**Freestyle FPV quadcopter frame with HD video set**

**Who needs it**
- A rental firm that hires out camera quadcopters for flying courses and film days. Its units crash daily and must go out again the same day.
- The firm adds its own motors, propellers, flight boards and battery.

**Volume and cost**
- 2,000 a year.
- Works cost of the frame parts, without the video set: €35 at most. The part that a bad landing breaks most often: €4 at most.

**Flying**
- Motor diagonal 230 mm, propellers 127 mm.
- Thrust up to 15 N at each motor.
- Carries 0.39 kg of battery and action camera on top, which press down with 30 N at full thrust.
- Mass with video set: aim 189 g, limit 240 g.

**Picture**
- The lens sees 150°. No propeller may enter the picture.
- Camera angle set by hand from level to 40° up, and held in flight.

**Must fit**
- Motors: M3 on 16 to 19 mm circles.
- Flight boards: M3 on a 30.5 mm square or M2 on a 20 mm square, stacked up to 16 mm high.
- Camera: 20.1 mm wide, 21.1 mm high, 27.4 mm long, M2 thread in each side.
- Transmitter: 44 x 37.8 x 14.4 mm, 37.5 g, gives off 9 W, antenna sockets at the rear.
- Two antennas with 12.8 mm heads, on leads with angled plugs.

**Handling and repair**
- Fits a case pocket of 250 x 240 x 60 mm with antennas on, propellers and battery off.
- Crash damage at one motor is put right in 10 minutes with hand tools, with the flight boards left in place.
- Used on damp grass and sand.

## Design

**What the loads ask**

Four motors at 15 N lift 60 N. The payload's 30 N on 0.39 kg means an acceleration of 77 m/s². At that rate the 37.5 g transmitter pulls with 2.9 N. The hard cases are the motor supports in bending, the roof under the battery, and crashes, which have no set load. For crashes I plan on quick exchange.

**Keeping propellers out of a 150° picture**

A square X with a 230 mm diagonal puts the motors 81.3 mm from the centre line. With the camera at 40° up, its propeller discs would begin 62° from straight ahead, inside the 75° half picture. A nose about 16 mm longer would cure that, but makes the craft some 233 mm long and hangs the camera further out.

I spread the front motors instead: front axes at x ±98.6, y -37.3, rear axes at x ±88.8, y 95.9, with the nose toward -y. The diagonal is 229.9 mm. The discs now begin 77° from straight ahead at 40° up and 81° when level. The price is a small gap between front and rear propeller tips: 133.6 - 127 = 6.6 mm.

**Arms that leave without the boards**

A one-piece floor with four arms has fewer screws, but one broken arm scraps it and every board must move. I use four separate arms, 5 mm thick, clamped between a 2 mm bottom plate and a 2 mm upper plate. Each arm has an ear screw, a clamp screw and an open slot round a flight-stack screw. With two screws out and the stack screw slack, the arm slides out: front arms diagonally, rear arms sideways. Both faces are bevelled, so one shape serves left and right, and the firm stocks two spare arms instead of four.

**Glass-epoxy or carbon**

The rear arm has the longer lever, 82.5 mm from motor to ear screw. Its shank is 9.4 mm wide, and the 3.2 mm hole leaves 6.2 mm. With the bevels off, the section modulus is 25.4 mm³, so 15 x 82.5 / 25.4 = 49 MPa. I estimate 91 MPa at the hole's edge. G10 glass-epoxy has about 380 MPa of static strength and should bear some 114 MPa for ten million cycles.

Stiffness is the weaker side. Over a full section of 98 mm⁴ and at 18 GPa, the rear motor lifts 15 x 82.5³ / (3 x 18,000 x 98) = 1.6 mm. Carbon at 55 GPa would give 0.5 mm and save about 20 g in all. Stiffness and the mass aim decide: all six kinds of flat piece are 3K carbon plate, with at least 55 GPa and 600 MPa in bending. The price is real: carbon plate costs several times as much, and this firm breaks arms every day. The same outlines can be cut in G10 for customers who want it. The model names the carbon plate as the maker's material for all six, but weighs them as G10, so its total reads about 20 g too high.

Pried up at the motor, the rear arm turns about its clamp screw, 13.9 mm inboard of the ear along the arm. The ear screw then carries 15 x 96.4 / 13.9 = 104 N, a light load for M3.

**A roof for the battery, a bay for the boards**

Four 32 mm standoffs at nose and tail, and four of 25 mm on the upper plate, carry a 2 mm top plate. The longest span is 80.2 mm. The whole 30 N at its middle gives 30 x 80.2 / 4 = 600 N mm. About 18 mm of material is left across the openings there, so the stress is 600 / 12 = 50 MPa. The front cross slot leaves only 12 mm. With the load right over it, the stress is 30 x 24.4 x 55.8 / 80.2 / 8 = 64 MPa.

Between the stack nuts and the camera cable overhead there are 18.5 mm free for the 16 mm of boards.

**Tilting the camera without a mechanism**

Two 1.5 mm side plates stand in slots in floor and roof, 22.1 mm apart. An M2 screw on each side is the pivot. A soft adapter sits in the 1 mm gap to the camera, and a ring on it is squeezed by 0.15 mm. The screw heads hold the plates against the rings.

The camera weighs 8.3 g. With its centre of mass at most 15 mm off the pivot, flight asks less than 0.0083 x 77 x 15 = 10 N mm. Each ring presses with about 43 N. At a friction of 0.4 and a mean radius of 2.6 mm, the two give about 90 N mm. The case and lens meet the top plate at 8.5° down and 70.5° up.

**Soft holders for the radio**

The transmitter lies flat in the tail in two TPU half-cradles that grip it 0.2 mm tight and leave its sides and ribs open to air. Their eyes push onto standoffs, so they need no screws of their own.

An upright antenna on the same mount would stand 68 mm high, too much for the 60 mm pocket. The mount therefore aims one antenna rearward at 25° up and the other at 30° down.

**Processes at 2,000 a year**

- Plates and arms are routed from sheet. A laser would burn the resin, and a punch risks splitting the plies. Inside corners are rounded for the cutter. Sheet varies by 0.2 mm, so the side plates' slots are 1.8 mm wide.
- Standoffs are turned from 6061-T6 bar, knurled, tapped and anodised against damp.
- The five TPU parts are injection moulded. A shot ties up a machine far less than a print, which serves the cost aim. Cores and slides must reach every bore.

**Bought parts and leads**

These are M3 button screws, M3 press nuts, M2 cap screws, the video set and the antennas. The camera cable runs over the boards. Its way is 115 mm at full tilt, so I order the 120 mm lead. The antenna leads loop back above the transmitter into the mount.

**Building and repairing**

1. Press the nuts into bottom and upper plates, and join the plates loosely with the stack screws.
2. Slide in the arms, fit the ear screws and tighten the stack screws.
3. Fit the front standoffs.
4. Add the transmitter in its cradle, with the rear standoffs already in its eyes, and screw it on from below.
5. Thread the antennas through their mount, press it onto the tail standoffs and snap in the plugs.
6. Stand the camera with its side plates in the floor slots, then close the roof.

All M3 screws take one 2 mm key. Arm roots and tabs have only 0.3 mm bevels or rounded corners to lead them in, so this is handwork.

**Check against the brief**

- Motor diagonal: met, 229.9 mm.
- Thrust of 15 N: met by calculation, 49 MPa across the rear arm's hole and an estimated 91 MPa at its edge, against 600 MPa. Fatigue life is to be tested.
- Payload of 30 N: met by calculation, 64 MPa at the worst place in the top plate, 79 MPa in 1.8 mm sheet, against 600 MPa. Fatigue at the slot ends is still open.
- Mass: about 197 g by estimate, to be weighed. Within the 240 g limit; the 189 g aim is missed by 8 g, even in carbon.
- No propeller in the picture: not surely shown, 77° at the worst angle against 75°. Propeller height and the lens's viewpoint are assumed and must be measured. At 40° up, however, the top plate's two nose lobes and the tops of the standoffs under them lie about 60 to 65° off the lens axis and show at the picture's sides. The camera must sit further forward to clear them, which also helps against the propellers; the nose standoffs must then stand wider apart to make room for it and its side plates.
- Camera angle: range met, -8.5° to 70.5°. Hold in flight is to be tested.
- Motors, boards and video set: met, with slots for 16 to 19 mm circles, holes on both squares, 18.5 mm of height for 16, a 22.1 mm bay for 20.1, and cradle and cups 0.2 mm tight a side.
- Transmitter's 9 W: not shown. Its temperature in the cradle without wind must be measured; the remedy is a fan blowing on it on the ground, as the brackets already leave most of it bare.
- Case: met, 226 x 217 x 51 mm in 250 x 240 x 60 mm.
- Repair in 10 minutes: to be tested. To free an arm, two screws come out and one is slackened.
- Damp and sand: to be tested, once the blackened press nuts and pivot screws are plated.
- Cost: not costed. Moulded soft parts and arms that serve both sides work toward it, carbon plate against it. A carbon arm has to be priced against the €4 first.

Three more weak spots stay open. The rear arms ring at about 130 Hz with a 36 g motor and propeller, so the flight controller needs a soft tune until the shanks are widened. The propeller tips pass 6.6 mm apart; the arms' sideways give has to be worked out. The antenna tips are only 35 mm apart, and more would help reception: the pocket has room for longer tubes.

One question to the buyer: is 197 g light enough, or are the last 8 g worth dearer screws or slimmer arms that break sooner?

design.py (build123d, millimetres) builds the pieces and their assembly, and ends with product, the parts list, where each made piece names the folder of its shop programs. Its other words: bodies: what moves as one, the first standing still; joins: how the copies of a body hold; joints: a tree, each at 0 in the pose drawn; holds_by: the pair that keeps a setting, or hand, or load; stops: copies that meet at the end of a range; cables: drawn only; order: each copy with the way it comes from, and how far; show: about six seconds of the product at work; carries: the load of its use; yearly: how many are made in a year; spec: the ratings, loads, sizes and flows of such a product; tools: tool points with their payload.

FILE: design.py
"""Freestyle quadcopter frame, 230 mm, with its HD video set. The nose points to -y; heights count from the underside of the bottom plate."""
import math

from build123d import *


# Layers
PLATE_T = 2
ARM_T = 5
SIDE_T = 1.5
SHEET_TOL = 0.2  # laminate comes this much over or under its thickness
LONG_STANDOFF = 32
SHORT_STANDOFF = LONG_STANDOFF - ARM_T - PLATE_T
UPPER_Z = PLATE_T + ARM_T
BAY_Z = UPPER_Z + PLATE_T
TOP_Z = PLATE_T + LONG_STANDOFF
ROOF_Z = TOP_Z + PLATE_T
BEVEL = 0.3
LEAD_IN = 0.4
STRETCH = 0.2  # soft TPU is drawn this much tighter than what it grips
BODY_HALF = 16
WAIST_HALF = 17

# Fasteners
M3, M3_CORE, M3_CLEAR = 3, 2.5, 3.2
M2, M2_CLEAR = 2, 2.2
HEAD_D, HEAD_H = 5.7, 1.65
STACK_SCREW = 30
FRAME_SCREW, EAR_SCREW, CLAMP_SCREW, PIVOT_SCREW = 8, 10, 16, 6  # lengths
NUT_HOLE, NUT_SHANK = 4.2, 4.3
NUT_GRIP = PLATE_T - SHEET_TOL - 0.1  # the shank ends inside the thinnest plate
NUT_AF, NUT_FLANGE = 5.5, 1
STACK = 30.5  # mates with the 30.5 x 30.5 M3 flight stack
MINI_STACK = 20  # mates with the 20 x 20 M2 flight stack

# Standoffs, by the one of each pair on the +x side
NOSE_POST = (12.7, -81.3)
FRONT_POST = (NOSE_POST[0], -44.6)
REAR_POST = (NOSE_POST[0], 35.6)
TAIL_POST = (10.7, 94.1)
POST_D, POST_WAIST, KNURL_L, POST_TAPER, POST_CHAMFER = 6, 5, 5.5, 1, 0.5
TAP_DEPTH, CORE_DEPTH = 9, 11
EYE_D = POST_D - STRETCH  # the knurl's crests, 6.1 across, sink into a TPU eye; about 25 N pushes a post home
EYE_LIP_D = 5.3  # each eye ends in a lip that is caught between the post's chamfer and the plate
LOBE_R = BODY_HALF - NOSE_POST[0]
LOBE_X = BODY_HALF - 2 * LOBE_R
TAIL_HALF = TAIL_POST[0] + LOBE_R

# Arms: the motor axis and the heading, the ear screw back from the motor, and the horn in the arm's own axes
FRONT_ARM = {"motor": (98.6, -37.3), "angle": -15, "ear": 68, "side": -1, "heel": -21, "belly": (0, 13.4), "tip": (18.8, 12.2), "throat": 26}
REAR_ARM = {"motor": (88.8, 95.9), "angle": 45, "ear": 82.5, "side": 1, "heel": -24.5, "belly": (0, 13.2), "tip": (19.2, 10), "throat": 18}
SHANK_HALF = 4.7
EAR_R = 5
PAD_R = 13
NECK_R, HEEL_R, THROAT_R, TIP_R = 20, 12, 6, 0.6
MOTOR_RELIEF = 8
MOTOR_CIRCLES = (16, 19)  # mates with 22xx and 23xx motors, M3 on 16 to 19 mm
ARMPIT_R, WAIST_FRONT_R, WAIST_REAR_R, CROTCH_R = 10, 12, 39, 2
ROOT_GAP = 0.1
ROOT_CORNER = 9.3
FRONT_ROOT_EDGE = [(ROOT_GAP, -17.5, 1), (LOBE_X, -22, 3)]
REAR_ROOT_EDGE = [(ROOT_GAP, 23, 1), (LOBE_X, 29, 5)]

# Outlines and openings of the plates; a corner is (x, y, radius)
LENS_NOTCH_R, LENS_NOTCH_Y = 9.3, -66.4
TAIL_NOTCH_R, TAIL_NOTCH_Y = 4.2, 92.3
TAPER_Y, TAPER_R = (67.6, 74.6), 8
FORK_TIP_Y = 103.7
TOP_FORK = [(9.3, 98.2, 2), (7.4, FORK_TIP_Y, 2.5), (TAIL_NOTCH_R, FORK_TIP_Y, 1.2)]
NOSE_Y = -85
NOSE_LIP = [(0, -86.9, 1.5), (9.1, -83.4, 2), (11.5, NOSE_Y, LOBE_R), (BODY_HALF, NOSE_Y, LOBE_R)]
FLOOR_TAPER_Y, FLOOR_NOTCH_Y = (82, 89), 90
UPPER_NOTCH_Y = (-41, 28)
CHEVRON_HALF, CHEVRON_RISE, CHEVRON_W = 6.9, 4.3, 2.1
FRONT_CHEVRONS = (-33.5, -7.5, 3)  # first apex, pitch, count
REAR_CHEVRONS = (38.9, 6.5, 4)
FLOOR_WINDOWS = ((-67, -50.5, 17), (-38, -22.5, 17), (27.5, 33.5, 16), (41.5, 63, 21), (66, 87.5, 21))  # from y, to y and width
FLOOR_WINDOW_R = 2.5
STRAP_X, STRAP_W = 13.1, 1.6
STRAP_SLOTS = ((-27.5, 27.7), (40.6, 66.9))
CROSS_SLOT, CROSS_YS = (16.8, 2), (-20.2, 17.1)
TOP_CLUSTER_Y = -5.4
PETAL = [(0, 1.4, 1.6), (5.9, 7.5, 1.5)]
DROP = [(0, 4.6, 1.2), (2.7, 7.8, 1.5), (0, 13.4, 0.8)]
DIAMOND = [(0, 22, 1), (2.9, 26, 1), (0, 30, 1)]
KITE = [(0, 63.2, 1), (4.4, 72.2, 1.5), (0, 77, 1.5)]
LEAF = [(1.5, 89.4, 0.9), (1.9, 80, 1.5), (8.8, 73.9, 1.1), (8.4, 80.4, 2)]
NOSE_WINDOW = [(0, -82.3, 1), (7.8, -77.8, 1.5), (5.5, -72, 1.5), (0, -69.5, 1.5)]
LEAD_WINDOW = [(0, -21, 1), (8.3, -25.8, 1), (7.9, -21.3, 1.5), (0, -11.5, 1.5)]

# Camera: DJI FPV camera, 20.1 x 21.1 x 27.4, M2 in each side
CAM_W, CAM_H, CAM_L = 20.1, 21.1, 27.4
CAM_FACE, CAM_RISE = 5, 3.5  # front face ahead of the pivot, lens axis above it
COLLAR_D, COLLAR_L, LENS_D, LENS_L = 13.4, 4.5, 14, 5.7
CAM_BACK = CAM_L - CAM_FACE - COLLAR_L - LENS_L
GLASS_D, GLASS_SINK = 5, 1.4
CASE_SCREWS, CASE_SCREW_D, CASE_SCREW_H = (14, 15.8), 2.8, 1.2
CAM_GROOVES, CAM_GROOVE_PITCH, CAM_GROOVE_W, CAM_GROOVE_Y = 7, 1.9, 1.1, (-1.5, 0)
CAM_TAP = 4.5
CAM_LEAD = (0, CAM_BACK, 9)
CABLE_YS, CABLE_Z = (-20, 19), 29.5  # the cable passes over the board stack and under the battery straps
CABLE_L = 120  # the long lead sold for this set: the way is 104 as set and 115 at full tilt, too far for the 100 mm one
PIVOT = (-72, 18.3)
TILT = 16
TILT_RANGE = (-8.5, 70.5)  # looking down, the case meets the top plate; looking up, the lens does

# Side plates and their adapters, in y and z
SHIM_GAP, SHIM_T = 1, 0.8
RING_D, RING_BORE, RING_SQUEEZE = 6, 4.4, 0.15  # a friction ring on each adapter presses on the camera with about 40 N
WINDOW_GRIP = 0.05  # each side of an adapter's plug
SIDE_X = CAM_W / 2 + SHIM_GAP  # the 22 mm camera bay
SIDE_PINCH = 0.05  # each shoulder stands proud of the standoffs, so that the top screws clamp the side plates
SIDE_FRONT, SIDE_BACK = -76.5, -51.5
SIDE_HOLLOW = [(SIDE_BACK, 7.2, 5), (-57, 12.3, 5), (-57, 22.2, 5), (SIDE_BACK, 26.5, 3)]
SIDE_RAKE = 5
TAB_L, TAB_RELIEF_R = 4.6, 0.8
THICKEST_TAB = SIDE_T + SHEET_TOL
TAB_SLOT = (THICKEST_TAB + 0.1, TAB_L + 0.1)
SLOT_RELIEF = (2.5, 1.1)  # across each end of a slot, for the tab's square corners
TOP_TABS = (-64, -55)
FLOOR_TABS = (-71, -57)
SPARE_HOLES = ((-70.8, 22.3), (-68.4, 19.6), (-73, 14.5))
SPARE_D = 2
LOWER_WINDOW = [(-72.6, 5, 1.3), (-60.6, 5, 2), (-61.4, 12, 2.5), (-65.8, 14, 2.5)]
UPPER_WINDOW = [(-69.6, 26.4, 1.5), (-64.2, 19.9, 3), (-59.3, 24.5, 2.5), (-58.6, 31, 2), (-66, 31, 2)]

# Transmitter: DJI FPV Air Unit, 44 x 37.8 x 14.4
TX_L, TX_W, TX_H = 44, 37.8, 14.4
TX_Y, TX_Z = 38.6, 4.6
TX_STEP = 2.6
TX_RIB_PITCH, TX_RIB_Y, TX_PORT = 2.2, 16.5, (34, 9)
MMCX_X, MMCX_Z, MMCX_D, MMCX_DEPTH = 10, 11.5, 2.4, 2.7
PLUG_OUT, PLUG_D, PLUG_L, PLUG_LEAN = 2.2, 4, 7, 20

# Transmitter bracket
BRACKET_X, BRACKET_LIP_X, BRACKET_TOP = 20.4, 14.3, 21.5
BRACKET_Y = (40, 84)
BRACKET_WINDOW = ((45, 79.2), (7.5, 18))
FRONT_EYE = [(8, 31.5), (11.5, 29), (15, 29), (BRACKET_X, 33.8), (BRACKET_X, 44), (8, 44)]
REAR_EYE = [(BRACKET_X, 79), (BRACKET_X, 93.8), (11.8, 99.2), (8.5, 99.2), (6, 96.5), (6, 91.5), (BRACKET_LIP_X, 79)]
FRONT_EYE_H, REAR_EYE_H = 7.5, 6.5
BRACKET_EYES = (((*REAR_POST, BAY_Z), FRONT_EYE_H), ((*TAIL_POST, PLATE_T), REAR_EYE_H))  # foot and height
EYE_GROOVES = ((38.5, 13.5, 6), (87, 6.2, 8.5))  # y, z and length
CORING_AT, CORING, CORING_X = (86.8, 5.2), (4.4, 2.4, 0.8), 17  # takes the lump out of the rear eye, from inside
VENT_AT, VENT_D = (16.8, 44.5), 2

# Antenna mount and antennas
FORK = (91.5, 27.4)  # y and z where the two tubes meet
TUBES = ((25, 34.5), (-30, 31.5))  # elevation and length
MOUNT_EYE_R, MOUNT_EYE_H = 4.2, 6
TUBE_D = 8.6
TUBE_BORE = 6.4  # its girth passes the angled plug
HUB, MOUTH, MOUTH_L = (10, 12, 6), (9, 6.6), 3
CUP_D, CUP_RIM_D, CUP_L, CONE_L = 15, 14.2, 5.5, 8.5
TUBE_BLEND_R, CUP_BLEND_R = 12, 6
CAP_D, CAP_OUT, CAP_IN = 12.8, 4.5, 5
CUP_BORE = CAP_D - 2 * STRETCH  # holds the head with about 20 N
CAP_CONE, CAP_NECK, STEM_D, STEM_L = 7, 4.8, 3, 18
LEAD_X, LOOP_R, LOOP_Y, LOOP_Z = 0.7, 4.5, 77, 28.5  # the leads turn back over the transmitter


def both(*points):
    """Each point, and its twin on the -x side."""
    return [(side * x, y) for x, y in points for side in (1, -1)]


def square(pitch, y=0):
    return both((pitch / 2, y - pitch / 2), (pitch / 2, y + pitch / 2))


def symmetric(half):
    """The corners of a whole outline from those of its +x half."""
    return half + [(-x, y, r) for x, y, r in reversed(half) if x]


def rounded_edges(corners, closed=True):
    """Lines and tangent arcs through corners (x, y, radius)."""
    edges, turns = [], []
    for i, (x, y, r) in enumerate(corners):
        here = Vector(x, y)
        if not r:
            turns.append((here, here, here))
            continue
        back, ahead = ((Vector(*c[:2]) - here).normalized() for c in (corners[i - 1], corners[(i + 1) % len(corners)]))
        half = math.acos(back.dot(ahead)) / 2
        reach = r / math.tan(half)
        turns.append((here + back * reach, here + (back + ahead).normalized() * (r / math.sin(half) - r), here + ahead * reach))
    for i, (start, middle, end) in enumerate(turns):
        if (end - start).length > 1e-6:
            edges.append(Edge.make_three_point_arc(start, middle, end))
        following = turns[(i + 1) % len(turns)][0]
        if (closed or i < len(turns) - 1) and (following - end).length > 1e-6:
            edges.append(Edge.make_line(end, following))
    return edges


def profile(corners):
    """A face inside corners (x, y, radius)."""
    face = Face(Wire(rounded_edges(corners)))
    return face if face.normal_at().Z > 0 else -face


def nearest(shapes, point):
    return shapes.sort_by_distance(Vector(*point))[0]


def rim(face):
    return face.outer_wire().edges()


def from_below(x, y, z):
    return Plane((x, y, z), z_dir=(0, 0, -1))


def on_arm(arm, along, across=0):
    """A point of the frame, given from the motor axis in the arm's own axes."""
    p = Vector(along, across).rotate(Axis.Z, arm["angle"]) + Vector(*arm["motor"])
    return p.X, p.Y


def in_arm(arm, x, y):
    """A point of the frame in the arm's own axes."""
    p = (Vector(x, y) - Vector(*arm["motor"])).rotate(Axis.Z, -arm["angle"])
    return p.X, p.Y


def flank(arm, across, x):
    """Where a line beside the arm's centre line reaches x."""
    x0, y0 = on_arm(arm, 0, across)
    return x, y0 + (x - x0) * math.tan(math.radians(arm["angle"]))


def ear(arm):
    return [(*on_arm(arm, EAR_R - arm["ear"], across), EAR_R) for across in (-EAR_R, EAR_R)]


EARS = both(*(on_arm(arm, -arm["ear"]) for arm in (FRONT_ARM, REAR_ARM)))
LONG_POSTS = both(NOSE_POST, TAIL_POST)
SHORT_POSTS = both(FRONT_POST, REAR_POST)

# The four ears and the waist, which the two clamping plates share
CLAMP = [
    (*flank(FRONT_ARM, -EAR_R, BODY_HALF), ARMPIT_R), *ear(FRONT_ARM),
    (*flank(FRONT_ARM, EAR_R, WAIST_HALF), WAIST_FRONT_R), (*flank(REAR_ARM, -EAR_R, WAIST_HALF), WAIST_REAR_R),
    *ear(REAR_ARM), (*flank(REAR_ARM, EAR_R, BODY_HALF), CROTCH_R),
]
FRONT_LOBE = [(LOBE_X, FRONT_POST[1] - LOBE_R, LOBE_R), (BODY_HALF, FRONT_POST[1] - LOBE_R, LOBE_R)]
REAR_LOBE = [(BODY_HALF, REAR_POST[1] + LOBE_R, LOBE_R), (LOBE_X, REAR_POST[1] + LOBE_R, LOBE_R)]


def cluster(y=0):
    """Four rounded triangles that leave a cross between them."""
    return [Pos(0, y) * Rot(0, 0, turn) * profile(symmetric(PETAL)) for turn in range(0, 360, 90)]


def chevrons(first, pitch, count):
    """A row of V slots; their legs trail the way the row runs."""
    rise = math.copysign(CHEVRON_RISE, pitch)
    lean = math.atan2(rise, CHEVRON_HALF)
    r = CHEVRON_W / 2
    along, across = Vector(math.cos(lean), math.sin(lean)) * r, Vector(-math.sin(lean), math.cos(lean)) * r
    ends = [Vector(CHEVRON_HALF, rise) + along + across * side for side in (-1, 1)]
    vee = profile(symmetric([(0, -r / math.cos(lean), 0.8), *((p.X, p.Y, r) for p in ends), (0, r / math.cos(lean), 0.8)]))
    return [Pos(0, first + i * pitch) * vee for i in range(count)]


def tab_slots(ys):
    """Slots for the tabs of both side plates. Their inner flanks set the camera bay; the room for a thick sheet lies outboard."""
    width, length = TAB_SLOT
    with BuildSketch() as slots:
        with Locations(*both(*((SIDE_X + THICKEST_TAB / 2, y) for y in ys))):
            Rectangle(width, length - SLOT_RELIEF[1])
            with GridLocations(0, length - SLOT_RELIEF[1], 1, 2):
                SlotOverall(*SLOT_RELIEF)
    return slots.sketch


def make_top_plate():
    nose_y = NOSE_POST[1] - LOBE_R
    with BuildPart() as plate:
        with BuildSketch():
            add(profile(symmetric([
                (LENS_NOTCH_R, LENS_NOTCH_Y, LENS_NOTCH_R), (LENS_NOTCH_R, nose_y, LOBE_R), (BODY_HALF, nose_y, LOBE_R),
                (BODY_HALF, TAPER_Y[0], TAPER_R), (TAIL_HALF, TAPER_Y[1], TAPER_R), (TAIL_HALF, TAIL_POST[1] + 2.2, LOBE_R),
                *TOP_FORK, (TAIL_NOTCH_R, TAIL_NOTCH_Y, TAIL_NOTCH_R)])))
        extrude(amount=PLATE_T)
        chamfer(rim(plate.faces().sort_by(Axis.Z)[-1]), BEVEL)
        with BuildSketch():
            add(chevrons(*FRONT_CHEVRONS) + chevrons(*REAR_CHEVRONS) + cluster(TOP_CLUSTER_Y))
            add([profile(symmetric(window)) for window in (DROP, DIAMOND, KITE)])
            add([profile([(side * x, y, r) for x, y, r in LEAF]) for side in (1, -1)])
            for start, end in STRAP_SLOTS:
                with Locations(*both((STRAP_X, (start + end) / 2))):
                    SlotOverall(end - start, STRAP_W, rotation=90)
            with Locations(*((0, y) for y in CROSS_YS)):
                SlotOverall(*CROSS_SLOT)
            add(tab_slots(TOP_TABS))
        extrude(amount=PLATE_T, mode=Mode.SUBTRACT)
        with Locations(*LONG_POSTS, *SHORT_POSTS):
            Hole(M3_CLEAR / 2)
        with Locations(*square(MINI_STACK, TOP_CLUSTER_Y)):
            Hole(M2_CLEAR / 2)
    return plate.part


def make_upper_plate():
    with BuildPart() as plate:
        with BuildSketch():
            front = [(0, UPPER_NOTCH_Y[0], 3), (11.2, FRONT_POST[1] - LOBE_R, LOBE_R), FRONT_LOBE[1]]
            back = [*REAR_LOBE, (LOBE_X, UPPER_NOTCH_Y[1] + 3, 3), (0, UPPER_NOTCH_Y[1], 5)]
            add(profile(symmetric(front + CLAMP + back)))
        extrude(amount=PLATE_T)
        chamfer(rim(plate.faces().sort_by(Axis.Z)[-1]), BEVEL)
        with BuildSketch():
            add(profile(symmetric(LEAD_WINDOW)))
            add(cluster())
        extrude(amount=PLATE_T, mode=Mode.SUBTRACT)
        with Locations(*EARS, *SHORT_POSTS):
            Hole(M3_CLEAR / 2)
        with Locations(*square(STACK)):
            Hole(NUT_HOLE / 2)
        with Locations(*square(MINI_STACK)):
            Hole(M2_CLEAR / 2)
    return plate.part


def make_bottom_plate():
    tail_y = TAIL_POST[1] + LOBE_R
    with BuildPart() as plate:
        with BuildSketch():
            tail = [(BODY_HALF, FLOOR_TAPER_Y[0], TAPER_R), (TAIL_HALF, FLOOR_TAPER_Y[1], TAPER_R),
                    (TAIL_HALF, tail_y, LOBE_R), (8.5, tail_y, LOBE_R), (0, FLOOR_NOTCH_Y, 5)]
            add(profile(symmetric(NOSE_LIP + CLAMP + tail)))
        extrude(amount=PLATE_T)
        chamfer(rim(plate.faces().sort_by(Axis.Z)[-1]), BEVEL)
        with BuildSketch():
            add(profile(symmetric(NOSE_WINDOW)))
            add([*cluster(), chevrons(*FRONT_CHEVRONS)[1]])
            for start, end, width in FLOOR_WINDOWS:
                with Locations((0, (start + end) / 2)):
                    RectangleRounded(width, end - start, FLOOR_WINDOW_R)  # lightens the floor between its rails
            add(tab_slots(FLOOR_TABS))
        extrude(amount=PLATE_T, mode=Mode.SUBTRACT)
        with Locations(*LONG_POSTS, *SHORT_POSTS, *square(STACK)):
            Hole(M3_CLEAR / 2)
        with Locations(*EARS):
            Hole(NUT_HOLE / 2)
        with Locations(*square(MINI_STACK)):
            Hole(M2_CLEAR / 2)
    return plate.part


def front_root():
    """The inner end of a front root, from the waist to the centre line. An open slot along the stack's diagonal lets it slide off its stack screw."""
    r, corner = M3_CLEAR / 2, ROOT_CORNER - ROOT_GAP
    mouth, end = ROOT_CORNER / math.sqrt(2), STACK / math.sqrt(2) + r
    slot = [((u - v) / math.sqrt(2), -(u + v) / math.sqrt(2), radius) for u, v, radius in ((mouth, -r, 0.5), (end, -r, r), (end, r, r), (mouth, r, 0.5))]
    return [(WAIST_HALF, -ROOT_GAP, 0.5), (corner, -ROOT_GAP, 1), *slot, (ROOT_GAP, -corner, 1), *FRONT_ROOT_EDGE]


def rear_root():
    """The inner end of a rear root. Its slot lies across the frame, so that the arm slides out sideways, ahead of the transmitter's bracket."""
    r = M3_CLEAR / 2
    prong, near, far = MINI_STACK / 2 + r, STACK / 2 - r, STACK / 2 + r
    slot = [(prong, near, 0.5), (far, near, r), (far, far, r), (ROOT_GAP, far, 0.5)]
    return [(WAIST_HALF, ROOT_GAP, 0.5), (prong, ROOT_GAP, 1), *slot, *REAR_ROOT_EDGE]


def arm_body(arm, root, post):
    """An arm along +x with the motor axis at the origin; root runs from the plain flank round to the horn's. Bevelled on both faces, it serves both sides of the frame."""
    side = arm["side"]
    neck = (-math.sqrt(PAD_R**2 - SHANK_HALF**2), -side * SHANK_HALF)
    heel = (arm["heel"], side * SHANK_HALF)
    belly, tip = ((x, side * y) for x, y in (arm["belly"], arm["tip"]))
    throat = Vector(PAD_R, 0).rotate(Axis.Z, side * arm["throat"])
    with BuildPart() as body:
        with BuildSketch() as outline:
            with BuildLine():
                add(rounded_edges([(*neck, 0), *((*in_arm(arm, x, y), r) for x, y, r in root), (*heel, 0)], closed=False))
                ThreePointArc(heel, belly, tip)
                Line(tip, throat)
                ThreePointArc(throat, (0, -side * PAD_R), neck)
            make_face()
            for corner, radius in ((neck, NECK_R), (heel, HEEL_R), (throat, THROAT_R), (tip, TIP_R)):
                fillet(nearest(outline.vertices(), corner), radius)
        extrude(amount=ARM_T, dir=(0, 0, 1))
        chamfer([edge for face in body.faces().filter_by(Axis.Z) for edge in rim(face)], BEVEL)
        with BuildSketch():
            Circle(MOTOR_RELIEF / 2)
            with PolarLocations(sum(MOTOR_CIRCLES) / 4, 4, start_angle=45):
                SlotCenterToCenter((MOTOR_CIRCLES[1] - MOTOR_CIRCLES[0]) / 2, M3_CLEAR)
        extrude(amount=ARM_T, mode=Mode.SUBTRACT)
        with Locations((-arm["ear"], 0), in_arm(arm, *post)):
            Hole(M3_CLEAR / 2)
    return body.part


def make_front_arm():
    root = [(*flank(FRONT_ARM, SHANK_HALF, WAIST_HALF), WAIST_FRONT_R), *front_root(),
            *FRONT_LOBE, (*flank(FRONT_ARM, -SHANK_HALF, BODY_HALF), ARMPIT_R)]
    return arm_body(FRONT_ARM, root, FRONT_POST)


def make_rear_arm():
    root = [(*flank(REAR_ARM, -SHANK_HALF, WAIST_HALF), WAIST_REAR_R), *rear_root(),
            *reversed(REAR_LOBE), (*flank(REAR_ARM, SHANK_HALF, BODY_HALF), CROTCH_R)]
    return arm_body(REAR_ARM, root, REAR_POST)


def side_outline(margin):
    """The side plate between the frame's plates, with the frame's y and z as x and y."""
    low, high = PLATE_T + margin, TOP_Z - margin
    return profile([(SIDE_FRONT, low, 0.5), (SIDE_BACK, low, 0.5), *SIDE_HOLLOW,
                    (SIDE_BACK, high, 0.5), (SIDE_FRONT + SIDE_RAKE, high, 1), (SIDE_FRONT, 10, 10)])


def make_side_plate():
    with BuildPart() as plate:
        with BuildSketch():
            add(side_outline(margin=-SIDE_PINCH))
            for tabs, shoulder, way in ((TOP_TABS, TOP_Z, 1), (FLOOR_TABS, PLATE_T, -1)):
                with Locations(*((y, shoulder) for y in tabs)):
                    RectangleRounded(TAB_L, 2 * PLATE_T - 0.2, 0.3)
                with Locations(*((y + end * (TAB_L / 2 + TAB_RELIEF_R), shoulder) for y in tabs for end in (1, -1))):
                    Circle(TAB_RELIEF_R, mode=Mode.SUBTRACT)  # lets the tab seat to its root
            add([profile(LOWER_WINDOW), profile(UPPER_WINDOW)], mode=Mode.SUBTRACT)
        extrude(amount=SIDE_T)
        with Locations(PIVOT):
            Hole(M2_CLEAR / 2)
        with Locations(*SPARE_HOLES):
            Hole(SPARE_D / 2)
    return plate.part


def make_camera_adapter_right():
    """A soft shim on the side plate's inner face, z = 0. Two plugs fill the plate's windows, and a ring round the pivot is the camera's friction spring."""
    with BuildPart() as adapter:
        with BuildSketch():
            add(side_outline(margin=1))
        extrude(amount=-SHIM_T)
        with BuildSketch():
            add([profile(LOWER_WINDOW), profile(UPPER_WINDOW)])
            offset(amount=WINDOW_GRIP)
        extrude(amount=SIDE_T)
        chamfer(adapter.edges().group_by(Axis.Z)[-1], BEVEL)
        with BuildSketch(Plane.XY.offset(-SHIM_T)):
            add([profile(LOWER_WINDOW), profile(UPPER_WINDOW)])
            offset(amount=-SHIM_T)
        extrude(amount=SIDE_T, mode=Mode.SUBTRACT)  # plugs cored out to the shim's wall
        with BuildSketch():
            with Locations(PIVOT):
                Circle(RING_D / 2)
                Circle(RING_BORE / 2, mode=Mode.SUBTRACT)
        extrude(amount=-SHIM_GAP - RING_SQUEEZE)
        with Locations(PIVOT):
            Hole(M2_CLEAR / 2)
    return adapter.part


def make_camera_adapter_left():
    return mirror(make_camera_adapter_right(), Plane.XY)


def standoff(length):
    """Knurled ends and a slim waist; tapped M3 from both ends."""
    r, waist, point = POST_D / 2, POST_WAIST / 2, M3_CORE / 2 / math.tan(math.radians(59))
    end = [(0, CORE_DEPTH + point), (M3_CORE / 2, CORE_DEPTH), (M3_CORE / 2, TAP_DEPTH), (M3 / 2, TAP_DEPTH), (M3 / 2, 0),
           (r - POST_CHAMFER, 0), (r, POST_CHAMFER), (r, KNURL_L), (waist, KNURL_L + POST_TAPER)]
    with BuildPart() as post:
        with BuildSketch(Plane.XZ):
            Polygon(*end, *((x, length - z) for x, z in reversed(end)), align=None)
        revolve(axis=Axis.Z)
    return post.part


def make_long_standoff():
    return standoff(LONG_STANDOFF)


def make_short_standoff():
    return standoff(SHORT_STANDOFF)


def eye_bore(height):
    """The room for a standoff in a soft eye: the lip at z = 0, a lead-in at the far end."""
    r, lip = EYE_D / 2, EYE_LIP_D / 2
    with BuildPart() as bore:
        with BuildSketch(Plane.XZ):
            Polygon((0, 0), (lip, 0), (lip, POST_CHAMFER - r + lip), (r, POST_CHAMFER), (r, height - LEAD_IN), (r + LEAD_IN, height), (0, height), align=None)
        revolve(axis=Axis.Z)
    return bore.part


def transmitter_outline(grip=0):
    half, front, back = TX_W / 2 - grip, grip, TX_L - grip
    return profile(symmetric([(9.5, front, 3), (12.5, front + TX_STEP, 2), (half, front + TX_STEP, 3), (half, back, 4.5)]))


def bracket_hollow():
    """The pocket, tight on every face of the transmitter, the window to its ports and the coring of the rear eye."""
    (front, back), (sill, lintel) = BRACKET_WINDOW
    with BuildPart() as hollow:
        with BuildSketch(Plane.XY.offset(TX_Z + STRETCH)):
            with Locations((0, TX_Y)):
                add(transmitter_outline(STRETCH))
        extrude(amount=TX_H - 2 * STRETCH)
        with BuildSketch(Plane.YZ):
            with Locations(((front + back) / 2, (sill + lintel) / 2)):
                Rectangle(back - front, lintel - sill)
        extrude(amount=BRACKET_X)
        with BuildSketch(Plane.YZ):
            with Locations(CORING_AT):
                RectangleRounded(*CORING)
        extrude(amount=CORING_X)
    return hollow.part


def make_bracket_right():
    """Half of the transmitter's soft cradle: a windowed channel with an eye for a standoff at each end."""
    front, back = BRACKET_Y
    lip, wall = BRACKET_LIP_X, BRACKET_X
    with BuildPart() as bracket:
        with BuildSketch(Plane.XY.offset(PLATE_T)):
            Polygon((lip, front), (wall - 2, front), (wall, front + 2), (wall, back - 3), (wall - 3, back), (lip, back), align=None)
        extrude(amount=BRACKET_TOP - PLATE_T)
        with BuildSketch(Plane.XY.offset(BAY_Z)):
            Polygon(*FRONT_EYE, align=None)
        extrude(amount=FRONT_EYE_H)
        with BuildSketch(Plane.XY.offset(PLATE_T)):
            Polygon(*REAR_EYE, align=None)
        extrude(amount=REAR_EYE_H)
        with BuildSketch(Plane.XZ):
            for height, size in ((BRACKET_TOP, 1), (PLATE_T, 2)):
                with Locations((wall, height)):
                    RegularPolygon(size, 4)
        extrude(amount=-2 * back, mode=Mode.SUBTRACT)  # long edges chamfered
        add(bracket_hollow(), mode=Mode.SUBTRACT)
        chamfer(bracket.edges().filter_by(Axis.Y).filter_by_position(Axis.X, lip - 0.1, lip + 0.1).filter_by_position(Axis.Z, TX_Z, TX_Z + TX_H)
                .sort_by(SortBy.LENGTH)[-2:], LEAD_IN)  # the lips ride onto the case
        with BuildSketch(Plane.YZ.offset(wall)):
            for y, z, length in EYE_GROOVES:
                with Locations((y, z)):
                    Rectangle(length, 1.2)
        extrude(amount=-1, mode=Mode.SUBTRACT)
        for foot, height in BRACKET_EYES:
            with Locations(foot):
                add(eye_bore(height), mode=Mode.SUBTRACT)
        with Locations((*VENT_AT, BRACKET_TOP)):
            Hole(VENT_D / 2, depth=BRACKET_TOP - TX_Z - TX_H + 1)
    return bracket.part


def make_bracket_left():
    return mirror(make_bracket_right(), Plane.YZ)


def tube_plane(elevation, along=0):
    """z runs out along an antenna tube."""
    way = Vector(0, 1, 0).rotate(Axis.X, elevation)
    return Plane(Vector(0, *FORK) + way * along, x_dir=(1, 0, 0), z_dir=way)


def tube_bore(length):
    """The room in an antenna tube, along z: a way for plug and lead, then a conical seat and a tight cup for the head."""
    seat = [(d / 2, length - CAP_IN - CAP_CONE * (CAP_D - d) / (CAP_D - CAP_NECK)) for d in (TUBE_BORE, CUP_BORE)]
    with BuildPart() as bore:
        with BuildSketch(Plane.XZ):
            Polygon((0, 0), (TUBE_BORE / 2, 0), *seat, (CUP_BORE / 2, length), (0, length), align=None)
        revolve(axis=Axis.Z)
    return bore.part


HUB_FACE = Plane((0, TAIL_POST[1] - MOUNT_EYE_R, FORK[1]), x_dir=(1, 0, 0), z_dir=(0, 1, 0))
MOUNT_EYES = [from_below(x, y, TOP_Z) for x, y in both(TAIL_POST)]


def hub_mouth():
    """Both plugs come out here."""
    with BuildSketch(HUB_FACE) as mouth:
        SlotOverall(*MOUTH, rotation=90)
    return mouth.sketch


def make_antenna_mount():
    """Two eyes hang on the ends of the tail standoffs and carry a V of soft tubes, each with a cup for an antenna's head."""
    post_x, post_y = TAIL_POST
    tubes = [(tube_plane(elevation), length) for elevation, length in TUBES]
    with BuildPart() as mount:
        with BuildSketch(Plane.XY.offset(TOP_Z - MOUNT_EYE_H)):
            with Locations((0, post_y)):
                SlotCenterToCenter(2 * post_x, 2 * MOUNT_EYE_R)
        extrude(amount=MOUNT_EYE_H)
        with BuildSketch(HUB_FACE):
            RectangleRounded(*HUB[:2], 3)
        extrude(amount=HUB[2])
        for tube, length in tubes:
            with BuildSketch(Plane(tube.origin, x_dir=tube.x_dir, z_dir=-tube.y_dir)):
                add(profile([(0, 1, 0), (TUBE_D / 2, 1, 0), (TUBE_D / 2, length - CUP_L - CONE_L, TUBE_BLEND_R),
                             (CUP_D / 2, length - CUP_L, CUP_BLEND_R), (CUP_RIM_D / 2, length, 0), (0, length, 0)]))
            revolve(axis=Axis(tube.origin, tube.z_dir))
        for tube, length in tubes:
            with Locations(tube):
                add(tube_bore(length), mode=Mode.SUBTRACT)
        extrude(hub_mouth(), amount=MOUTH_L, mode=Mode.SUBTRACT)
        with Locations(*MOUNT_EYES):
            add(eye_bore(MOUNT_EYE_H), mode=Mode.SUBTRACT)
    return mount.part


def button_screw(length):
    """ISO 7380 M3."""
    with BuildPart() as screw:
        with BuildSketch(Plane.XZ):
            with BuildLine():
                Polyline((1.3, HEAD_H), (0, HEAD_H), (0, -length), (M3 / 2 - 0.3, -length), (M3 / 2, 0.3 - length), (M3 / 2, 0), (HEAD_D / 2, 0), (HEAD_D / 2, 0.3))
                RadiusArc((HEAD_D / 2, 0.3), (1.3, HEAD_H), -3)
            make_face()
        revolve(axis=Axis.Z)
        with BuildSketch(Plane.XY.offset(HEAD_H)):
            RegularPolygon(1, 6, major_radius=False)
        extrude(amount=-1.1, mode=Mode.SUBTRACT)
    return screw.part


def make_frame_screw():
    return button_screw(FRAME_SCREW)


def make_ear_screw():
    return button_screw(EAR_SCREW)


def make_clamp_screw():
    return button_screw(CLAMP_SCREW)


def make_stack_screw():
    return button_screw(STACK_SCREW)


def make_pivot_screw():
    """ISO 4762 M2."""
    with BuildPart() as screw:
        Cylinder(1.9, 2, align=(Align.CENTER, Align.CENTER, Align.MIN))
        chamfer(screw.edges().sort_by(Axis.Z)[-1], 0.2)
        Cylinder(M2 / 2, PIVOT_SCREW, align=(Align.CENTER, Align.CENTER, Align.MAX))
        with BuildSketch(Plane.XY.offset(2)):
            RegularPolygon(0.75, 6, major_radius=False)
        extrude(amount=-1.1, mode=Mode.SUBTRACT)
    return screw.part


def make_press_nut():
    with BuildPart() as nut:
        with BuildSketch():
            RegularPolygon(NUT_AF / 2, 6, major_radius=False)
        extrude(amount=NUT_FLANGE)
        Cylinder(NUT_SHANK / 2, NUT_GRIP, align=(Align.CENTER, Align.CENTER, Align.MAX))
        chamfer(nut.edges().sort_by(Axis.Z)[0], 0.3)
        Hole(M3 / 2)
    return nut.part


def lens_plane(ahead):
    """Square to the lens axis, so far ahead of the camera's front face."""
    return Plane((0, -CAM_FACE - ahead, CAM_RISE), x_dir=(1, 0, 0), z_dir=(0, -1, 0))


def make_camera_case():
    """The origin lies on the pivot, and the camera looks along -y."""
    with BuildPart() as case:
        with BuildSketch(lens_plane(0)):
            RectangleRounded(CAM_W, CAM_H, 1.5)
        extrude(amount=-CAM_FACE - CAM_BACK)
        chamfer(rim(case.faces().sort_by(Axis.Y)[0]), 0.4)
        with BuildSketch(lens_plane(-2)):
            RectangleRounded(CAM_W + 1, CAM_H + 1, 2)
            RectangleRounded(CAM_W - 0.4, CAM_H - 0.4, 1.3, mode=Mode.SUBTRACT)
        extrude(amount=-0.3, mode=Mode.SUBTRACT)  # seam of the front cover
        with BuildSketch(Plane.XY.offset(CAM_RISE + CAM_H / 2)):
            with Locations((0, sum(CAM_GROOVE_Y) / 2)):
                with GridLocations(CAM_GROOVE_PITCH, 0, CAM_GROOVES, 1):
                    Rectangle(CAM_GROOVE_W, CAM_GROOVE_Y[1] - CAM_GROOVE_Y[0])
        extrude(amount=-0.4, mode=Mode.SUBTRACT)  # a row of notches behind the seam
        with BuildSketch(lens_plane(0)):
            Circle(COLLAR_D / 2)
        extrude(amount=COLLAR_L)
        with Locations(lens_plane(0)):
            with GridLocations(*CASE_SCREWS, 2, 2):
                Hole(CASE_SCREW_D / 2, depth=CASE_SCREW_H + 0.2)
        for side in (1, -1):
            with Locations(Plane((side * CAM_W / 2, 0, 0), z_dir=(side, 0, 0))):
                Hole(M2 / 2, depth=CAM_TAP)
    return case.part


def make_camera_lens():
    with BuildPart() as lens:
        with BuildSketch(Plane.XZ):
            Polygon((0, 0), (LENS_D / 2, 0), (LENS_D / 2, LENS_L - 0.4), (LENS_D / 2 - 0.4, LENS_L), (4, LENS_L),
                    (GLASS_D / 2 + 0.3, LENS_L - GLASS_SINK), (0, LENS_L - GLASS_SINK), align=None)
        revolve(axis=Axis.Z)
    return lens.part


def make_camera_glass():
    with BuildPart() as glass:
        with BuildSketch(Plane.XZ):
            with BuildLine():
                Polyline((0, 1), (0, 0), (GLASS_D / 2, 0), (GLASS_D / 2, 0.3))
                TangentArc((0, 1), (GLASS_D / 2, 0.3), tangent=(1, 0))
            make_face()
        revolve(axis=Axis.Z)
    return glass.part


def make_camera_case_screw():
    with BuildPart() as head:
        Cylinder(CASE_SCREW_D / 2, CASE_SCREW_H, align=(Align.CENTER, Align.CENTER, Align.MIN))
        with BuildSketch(Plane.XY.offset(CASE_SCREW_H)):
            RegularPolygon(0.65, 6)
        extrude(amount=-0.7, mode=Mode.SUBTRACT)
    return head.part


def make_transmitter():
    """The origin lies under the middle of its nose."""
    back = Plane((0, TX_L, 0), x_dir=(-1, 0, 0), z_dir=(0, 1, 0))
    with BuildPart() as box:
        with BuildSketch():
            add(transmitter_outline())
        extrude(amount=TX_H)
        with BuildSketch(Plane.XY.offset(TX_H)):
            with Locations((0, 10)):
                Rectangle(TX_W + 1, 0.3)
        extrude(amount=-0.2, mode=Mode.SUBTRACT)  # seam of the cable cover
        with BuildSketch():
            with Locations((0, TX_L / 2)):
                with GridLocations(2.6, 0, 9, 1):
                    Rectangle(0.8, TX_L - 8)
        extrude(amount=0.6, mode=Mode.SUBTRACT)  # cooling ribs
        for side in (1, -1):
            flank_plane = Plane.YZ.offset(side * TX_W / 2)
            with BuildSketch(flank_plane):
                with Locations((TX_RIB_Y, TX_H / 2)):
                    with GridLocations(0, TX_RIB_PITCH, 1, 5):
                        Rectangle(19, 0.9)
                with Locations(TX_PORT):
                    RectangleRounded(12.5, 6.4, 0.5)
            extrude(amount=-side * 0.4, mode=Mode.SUBTRACT)
            with BuildSketch(flank_plane):
                if side > 0:
                    with Locations(Vector(TX_PORT) + (0, 1.3)):
                        RectangleRounded(11.4, 1.6, 0.4)  # microSD slot
                    with Locations(Vector(TX_PORT) - (0, 1.7)):
                        Circle(0.6)  # link button
                else:
                    with Locations(TX_PORT):
                        SlotOverall(8.4, 2.6)  # USB-C socket
            extrude(amount=-side * 4, mode=Mode.SUBTRACT)
        with BuildSketch(back):
            with Locations((0, 8)):
                Rectangle(11.5, 4.2)  # JST GH socket for power and signals
            with Locations(*both((MMCX_X, MMCX_Z))):
                Circle(MMCX_D / 2)  # MMCX sockets
        extrude(amount=-MMCX_DEPTH, mode=Mode.SUBTRACT)
    return box.part


def make_antenna():
    """The origin lies in the rim of the cup that holds it."""
    with BuildPart() as antenna:
        with BuildSketch(Plane.XZ):
            add(profile([(0, -STEM_L, 0), (STEM_D / 2, -STEM_L, 0), (STEM_D / 2, -CAP_IN - CAP_CONE, 0), (CAP_NECK / 2, -CAP_IN - CAP_CONE, 0),
                         (CAP_D / 2, -CAP_IN, 0), (CAP_D / 2, CAP_OUT, 1), (0, CAP_OUT, 0)]))
        revolve(axis=Axis.Z)
    return antenna.part


def make_antenna_plug():
    """Angled MMCX plug: the pin points to -y, and the lead leaves along +z."""
    with BuildPart() as plug:
        with Locations((0, PLUG_OUT, 0)):
            Box(PLUG_D, PLUG_D, PLUG_D)
        chamfer(plug.edges(), 0.5)
        with BuildSketch():
            with Locations((0, PLUG_OUT)):
                Circle(PLUG_D / 2 - 0.6)
        extrude(amount=PLUG_L)
        with BuildSketch(Plane.XZ):
            Circle(MMCX_D / 2)
        extrude(amount=MMCX_DEPTH)
        with BuildSketch(Plane.XZ):
            Circle(MMCX_D / 2 + 0.2)
        extrude(amount=-PLUG_OUT)
    return plug.part


# Places
def at(x=0, y=0, z=0):
    """The frame stands on the heads of its lower screws."""
    return Pos(x, y, z + HEAD_H)


def xyz(place):
    return [round(v, 3) for v in place.position]


def heading(place, way):
    return [round(v, 3) for v in (place * Pos(*way)).position - place.position]


def arm_places(arm):
    right = Pos(*arm["motor"], PLATE_T) * Rot(0, 0, arm["angle"])
    return [at() * right, at(z=BAY_Z) * Rot(0, 180, 0) * right]

FLIP = Rot(180, 0, 0)
UPRIGHT = Plane.YZ.location
CAMERA = at(0, *PIVOT) * Rot(-TILT, 0, 0)
TRANSMITTER = at(0, TX_Y, TX_Z)
ANTENNAS = [at() * tube_plane(elevation, length).location for elevation, length in TUBES]
PLUGS = [TRANSMITTER * Pos(side * MMCX_X, TX_L, MMCX_Z) * Rot(0, -side * PLUG_LEAN, 0) for side in (1, -1)]

if __name__ == "__main__":
    front_arm, rear_arm, side_plate = make_front_arm(), make_rear_arm(), make_side_plate()
    long_standoff, short_standoff = make_long_standoff(), make_short_standoff()
    frame_screw, ear_screw, clamp_screw, stack_screw = make_frame_screw(), make_ear_screw(), make_clamp_screw(), make_stack_screw()
    press_nut, pivot_screw, case_screw = make_press_nut(), make_pivot_screw(), make_camera_case_screw()
    antenna, antenna_plug = make_antenna(), make_antenna_plug()
    assembly = Compound(children=[
        at() * make_bottom_plate(),  # Bottom plate-1
        at(z=UPPER_Z) * make_upper_plate(),  # Upper plate-1
        at(z=TOP_Z) * make_top_plate(),  # Top plate-1
        *[place * front_arm for place in arm_places(FRONT_ARM)],  # Front arm
        *[place * rear_arm for place in arm_places(REAR_ARM)],  # Rear arm
        *[at(*p, PLATE_T) * long_standoff for p in LONG_POSTS],  # Long standoff
        *[at(*p, BAY_Z) * short_standoff for p in SHORT_POSTS],  # Short standoff
        *[at(*p) * FLIP * press_nut for p in EARS],  # Press nut
        *[at(*p, BAY_Z) * press_nut for p in square(STACK)],  # Press nut
        *[at(*p, BAY_Z) * ear_screw for p in EARS],  # Ear screw
        *[at(*p) * FLIP * clamp_screw for p in SHORT_POSTS],  # Clamp screw
        *[at(*p) * FLIP * stack_screw for p in square(STACK)],  # Stack screw
        *[at(*p) * FLIP * frame_screw for p in LONG_POSTS],  # Frame screw
        *[at(*p, ROOF_Z) * frame_screw for p in LONG_POSTS + SHORT_POSTS],  # Frame screw
        *[at(x) * UPRIGHT * side_plate for x in (SIDE_X, -SIDE_X - SIDE_T)],  # Side plate
        at(SIDE_X) * UPRIGHT * make_camera_adapter_right(),  # Camera adapter right-1
        at(-SIDE_X) * UPRIGHT * make_camera_adapter_left(),  # Camera adapter left-1
        CAMERA * make_camera_case(),  # Camera case-1
        CAMERA * lens_plane(COLLAR_L).location * make_camera_lens(),  # Camera lens-1
        CAMERA * lens_plane(COLLAR_L + LENS_L - GLASS_SINK).location * make_camera_glass(),  # Camera glass-1
        *[CAMERA * lens_plane(-CASE_SCREW_H - 0.2).location * p * case_screw for p in GridLocations(*CASE_SCREWS, 2, 2).local_locations],  # Camera case screw
        *[at(side * (SIDE_X + SIDE_T), *PIVOT) * Rot(0, side * 90, 0) * pivot_screw for side in (1, -1)],  # Pivot screw
        TRANSMITTER * make_transmitter(),  # Transmitter-1
        at() * make_bracket_right(),  # Bracket right-1
        at() * make_bracket_left(),  # Bracket left-1
        at() * make_antenna_mount(),  # Antenna mount-1
        *[place * antenna for place in ANTENNAS],  # Antenna
        *[place * antenna_plug for place in PLUGS],  # Antenna plug
    ])


def copies(name, last, first=1):
    return [f"{name}-{n}" for n in range(first, last + 1)]


MAKERS_PLATE = "3K carbon fibre epoxy plate"
LAY_UP = "0/90 plies along x and y"  # each piece's own axes; an arm lies along x
PLATE_GPA, PLATE_MPA = 55, 600  # least modulus and strength in bending
CARBON = {"material": "G10 laminate",
          "makers_material": f"{MAKERS_PLATE}, {LAY_UP}, at least {PLATE_GPA} GPa and {PLATE_MPA} MPa in bending",
          "finish": "#35363a plastic"}
SOFT = {"material": "TPU", "finish": "#232427 plastic"}
ANODISED = {"material": "aluminium 6061-T6", "finish": "#2c2d31 anodised"}
PLATED = {"material": "steel", "finish": "nickel"}
CAMERA_UNIT = f"DJI FPV camera, 20 mm, with {CABLE_L} mm coaxial cable"
CAMERA_PARTS = ["Camera case-1", "Camera lens-1", "Camera glass-1", *copies("Camera case screw", 4)]
UP, DOWN = [0, 0, 1], [0, 0, -1]
ARM_WAYS = {"Front arm-1": [1, -1, 0], "Front arm-2": [-1, -1, 0], "Rear arm-1": [1, 0, 0], "Rear arm-2": [-1, 0, 0]}  # along their open slots

product = {
    "name": "FPV freestyle quadcopter frame, 230 mm, with HD video set",
    "yearly": 2000,
    "pieces": {
        "Bottom plate": {"folder": "bottom_plate", **CARBON},
        "Upper plate": {"folder": "upper_plate", **CARBON},
        "Top plate": {"folder": "top_plate", **CARBON},
        "Front arm": {"folder": "front_arm", **CARBON},
        "Rear arm": {"folder": "rear_arm", **CARBON},
        "Side plate": {"folder": "side_plate", **CARBON},
        "Long standoff": {"folder": "long_standoff", **ANODISED},
        "Short standoff": {"folder": "short_standoff", **ANODISED},
        "Camera adapter right": {"folder": "camera_adapter_right", **SOFT},
        "Camera adapter left": {"folder": "camera_adapter_left", **SOFT},
        "Bracket right": {"folder": "bracket_right", **SOFT},
        "Bracket left": {"folder": "bracket_left", **SOFT},
        "Antenna mount": {"folder": "antenna_mount", **SOFT},
        "Frame screw": {"bought": f"ISO7380 M3x{FRAME_SCREW} with thread lock", **PLATED},
        "Ear screw": {"bought": f"ISO7380 M3x{EAR_SCREW} with thread lock", **PLATED},
        "Clamp screw": {"bought": f"ISO7380 M3x{CLAMP_SCREW} with thread lock", **PLATED},
        "Stack screw": {"bought": f"ISO7380 M3x{STACK_SCREW} with thread lock", **PLATED},
        "Pivot screw": {"bought": f"ISO4762 M2x{PIVOT_SCREW} with thread lock", "material": "steel", "finish": "blackened steel"},
        "Press nut": {"bought": f"press nut M3 for 2 mm laminate, knurled shank {NUT_GRIP:g} long, hexagon flange", "material": "steel", "finish": "blackened steel", "grams": 0.25,
                      "threads": [{"male": False, "d": M3, "pitch": 0.5, "from": [0, 0, NUT_FLANGE], "to": [0, 0, -NUT_GRIP]}]},
        "Camera case": {"bought": CAMERA_UNIT, "material": "aluminium", "finish": "#d9dbde paint", "grams": 6,
                        "threads": [{"male": False, "d": M2, "pitch": 0.4, "from": [side * CAM_W / 2, 0, 0], "to": [side * (CAM_W / 2 - CAM_TAP), 0, 0]} for side in (1, -1)]},
        "Camera lens": {"bought": CAMERA_UNIT, "material": "aluminium", "finish": "#2a2b30 paint", "grams": 2},
        "Camera glass": {"bought": CAMERA_UNIT, "material": "glass", "finish": "#3c3a30 plastic", "grams": 0.1},  # coated glass
        "Camera case screw": {"bought": CAMERA_UNIT, "material": "steel", "finish": "blackened steel", "grams": 0.05},
        "Transmitter": {"bought": "DJI FPV Air Unit video transmitter, 5.8 GHz, 7.4 to 17.6 V, 9 W", "material": "aluminium", "finish": "#d0d3d6 paint", "grams": 37.5},
        "Antenna": {"bought": "5.8 GHz LHCP antenna on a coaxial lead", "material": "ABS", "finish": "#303136 plastic", "grams": 2.5},
        "Antenna plug": {"bought": "angled MMCX plug, sleeved", "material": "brass", "finish": "black plastic", "grams": 0.5},  # comes crimped to the antenna's lead
    },
    "bodies": {"frame": ["Bottom plate-1"], "camera": [*CAMERA_PARTS, *copies("Pivot screw", 2)]},
    "joins": [
        *([nut, "Bottom plate-1", "press"] for nut in copies("Press nut", 4)),
        *([nut, "Upper plate-1", "press"] for nut in copies("Press nut", 8, 5)),
        ["Bracket right-1", "Short standoff-3", "press"], ["Bracket right-1", "Long standoff-3", "press"],
        ["Bracket left-1", "Short standoff-4", "press"], ["Bracket left-1", "Long standoff-4", "press"],
        *(["Antenna mount-1", post, "press"] for post in copies("Long standoff", 4, 3)),
        *(["Transmitter-1", f"Bracket {hand}-1", "press"] for hand in ("right", "left")),
        ["Camera adapter right-1", "Side plate-1", "press"], ["Camera adapter left-1", "Side plate-2", "press"],
        *([antenna, "Antenna mount-1", "press"] for antenna in copies("Antenna", 2)),
        *([plug, "Transmitter-1", "press"] for plug in copies("Antenna plug", 2)),  # MMCX snaps in by its own spring ring
    ],
    "joints": [{"name": "camera tilt", "type": "hinge", "on": "frame", "moves": "camera", "at": xyz(CAMERA), "axis": [-1, 0, 0],
                "range": [limit - TILT for limit in TILT_RANGE], "holds_by": ["Camera adapter right-1", "Camera case-1"]}],
    "stops": [{"joint": "camera tilt", "at": TILT_RANGE[0] - TILT, "between": ["Camera case-1", "Top plate-1"]},
              {"joint": "camera tilt", "at": TILT_RANGE[1] - TILT, "between": ["Camera lens-1", "Top plate-1"]}],
    # Supply: the frame is sold without motors, boards and battery, so it has no drives and no stop circuit.
    # 7.4 to 17.6 V, 1.2 A at most, enters with the serial lines at the transmitter's JST GH socket, from the builder's flight controller.
    "cables": [
        {"d": 2, "finish": "black rubber", "through": [
            ["camera", xyz(CAMERA * Pos(*CAM_LEAD)), heading(CAMERA, (0, 1, 0))],
            *(["frame", xyz(at(0, y, CABLE_Z)), [0, 1, 0]] for y in CABLE_YS),
            ["frame", xyz(TRANSMITTER * Pos(0, 0, 10)), [0, 1, 0]]]},
        *({"d": 1.2, "finish": "black rubber", "through": [
            ["frame", xyz(plug * Pos(0, PLUG_OUT, PLUG_L)), heading(plug, (0, 0, 1))],
            ["frame", xyz(at(side * (LEAD_X + 2 * LOOP_R), LOOP_Y, LOOP_Z)), [0, -1, 0]],
            ["frame", xyz(at(side * (LEAD_X + LOOP_R), LOOP_Y - LOOP_R, LOOP_Z)), [-side, 0, 0]],
            ["frame", xyz(at(side * LEAD_X, LOOP_Y, LOOP_Z)), [0, 1, 0]],
            ["frame", xyz(at(side * LEAD_X, *FORK)), [0, 1, 0]],
            ["frame", xyz(antenna * Pos(0, 0, -STEM_L)), heading(antenna, (0, 0, 1))]]} for side, plug, antenna in zip((1, -1), PLUGS, ANTENNAS)),
    ],
    "order": [
        {"put": ["Bottom plate-1"]},
        {"put": copies("Press nut", 4), "from": DOWN, "travel": 10},
        {"group": "clamp", "steps": [{"put": ["Upper plate-1"]}, {"put": copies("Press nut", 8, 5), "from": UP, "travel": 10}]},
        {"put": ["@clamp"], "from": UP, "travel": 15},
        {"put": copies("Stack screw", 4), "from": DOWN, "travel": 40},  # the plates stand on them, a little over an arm apart, until the arms are in
        *(step for n, (arm, way) in enumerate(ARM_WAYS.items(), 1) for step in (
            {"put": [arm], "from": way, "travel": 45},  # between the plates, until its slot ends on the stack screw
            {"put": [f"Ear screw-{n}"], "from": UP, "travel": 20})),
        {"put": copies("Clamp screw", 2), "from": DOWN, "travel": 25},
        {"put": copies("Short standoff", 2), "from": UP, "travel": 30},
        {"put": copies("Long standoff", 2), "from": UP, "travel": 40},
        {"put": copies("Frame screw", 2), "from": DOWN, "travel": 15},
        {"group": "cradle", "steps": [
            {"put": ["Transmitter-1"]},
            {"put": ["Bracket right-1"], "from": [1, 0, 0], "travel": 25},
            {"put": ["Bracket left-1"], "from": [-1, 0, 0], "travel": 25},
            *({"put": [post], "from": UP, "travel": 25} for post in copies("Short standoff", 4, 3) + copies("Long standoff", 4, 3))]},  # each down to its eye's lip
        {"put": ["@cradle"], "from": UP, "travel": 40},
        {"put": copies("Clamp screw", 4, 3) + copies("Frame screw", 4, 3), "from": DOWN, "travel": 25},
        {"group": "tail", "steps": [
            {"put": ["Antenna mount-1"]},
            *({"put": [f"Antenna-{n}"], "from": heading(place, (0, 0, 1)), "travel": 25} for n, place in enumerate(ANTENNAS, 1))]},  # plug and lead are drawn through the tube first
        {"put": ["@tail"], "from": UP, "travel": 40},
        *({"put": [f"Antenna plug-{n}"], "path": [[0, 3, 0], [0, 0, 9], [side * 20, 0, 0]]} for n, side in enumerate((1, -1), 1)),
        {"group": "nose", "steps": [
            {"put": CAMERA_PARTS},
            *(step for n, (hand, side) in enumerate((("right", 1), ("left", -1)), 1) for step in (
                {"group": f"{hand} cheek", "steps": [{"put": [f"Side plate-{n}"]}, {"put": [f"Camera adapter {hand}-1"], "from": [-side, 0, 0], "travel": 10}]},
                {"put": [f"@{hand} cheek"], "from": [side, 0, 0], "travel": 15},
                {"put": [f"Pivot screw-{n}"], "from": [side, 0, 0], "travel": 15}))]},  # drawn in until the tabs stand at the slots' spacing
        {"put": ["@nose"], "from": UP, "travel": 45},
        {"put": ["Top plate-1"], "from": UP, "travel": 30},
        {"put": copies("Frame screw", 12, 5), "from": UP, "travel": 15},
    ],
    "show": [{"move": {"camera tilt": -TILT}, "seconds": 1.2}, {"move": {"camera tilt": 45 - TILT}, "seconds": 2.2},
             {"move": {"camera tilt": 30 - TILT}, "seconds": 1.3}, {"move": {"camera tilt": 0}, "seconds": 1.3}],
    "tools": [{"on": "Top plate-1", "at": xyz(at(z=ROOF_Z)), "payload_kg": 0.39}],
    "carries": [{"on": ["Top plate-1"], "newtons": 30}],  # that payload at full thrust, near 8 g
    "spec": {
        "grams": 189,
        "mates": [["Upper plate-1", f"holes {STACK}"], ["Upper plate-1", f"holes {MINI_STACK}"]],
        "loads": [{"on": name, "newtons": 15, "way": UP, "at": xyz(at(*arm["motor"], UPPER_Z))} for name, arm in (("Front arm-1", FRONT_ARM), ("Rear arm-1", REAR_ARM))],  # full thrust
    },
}
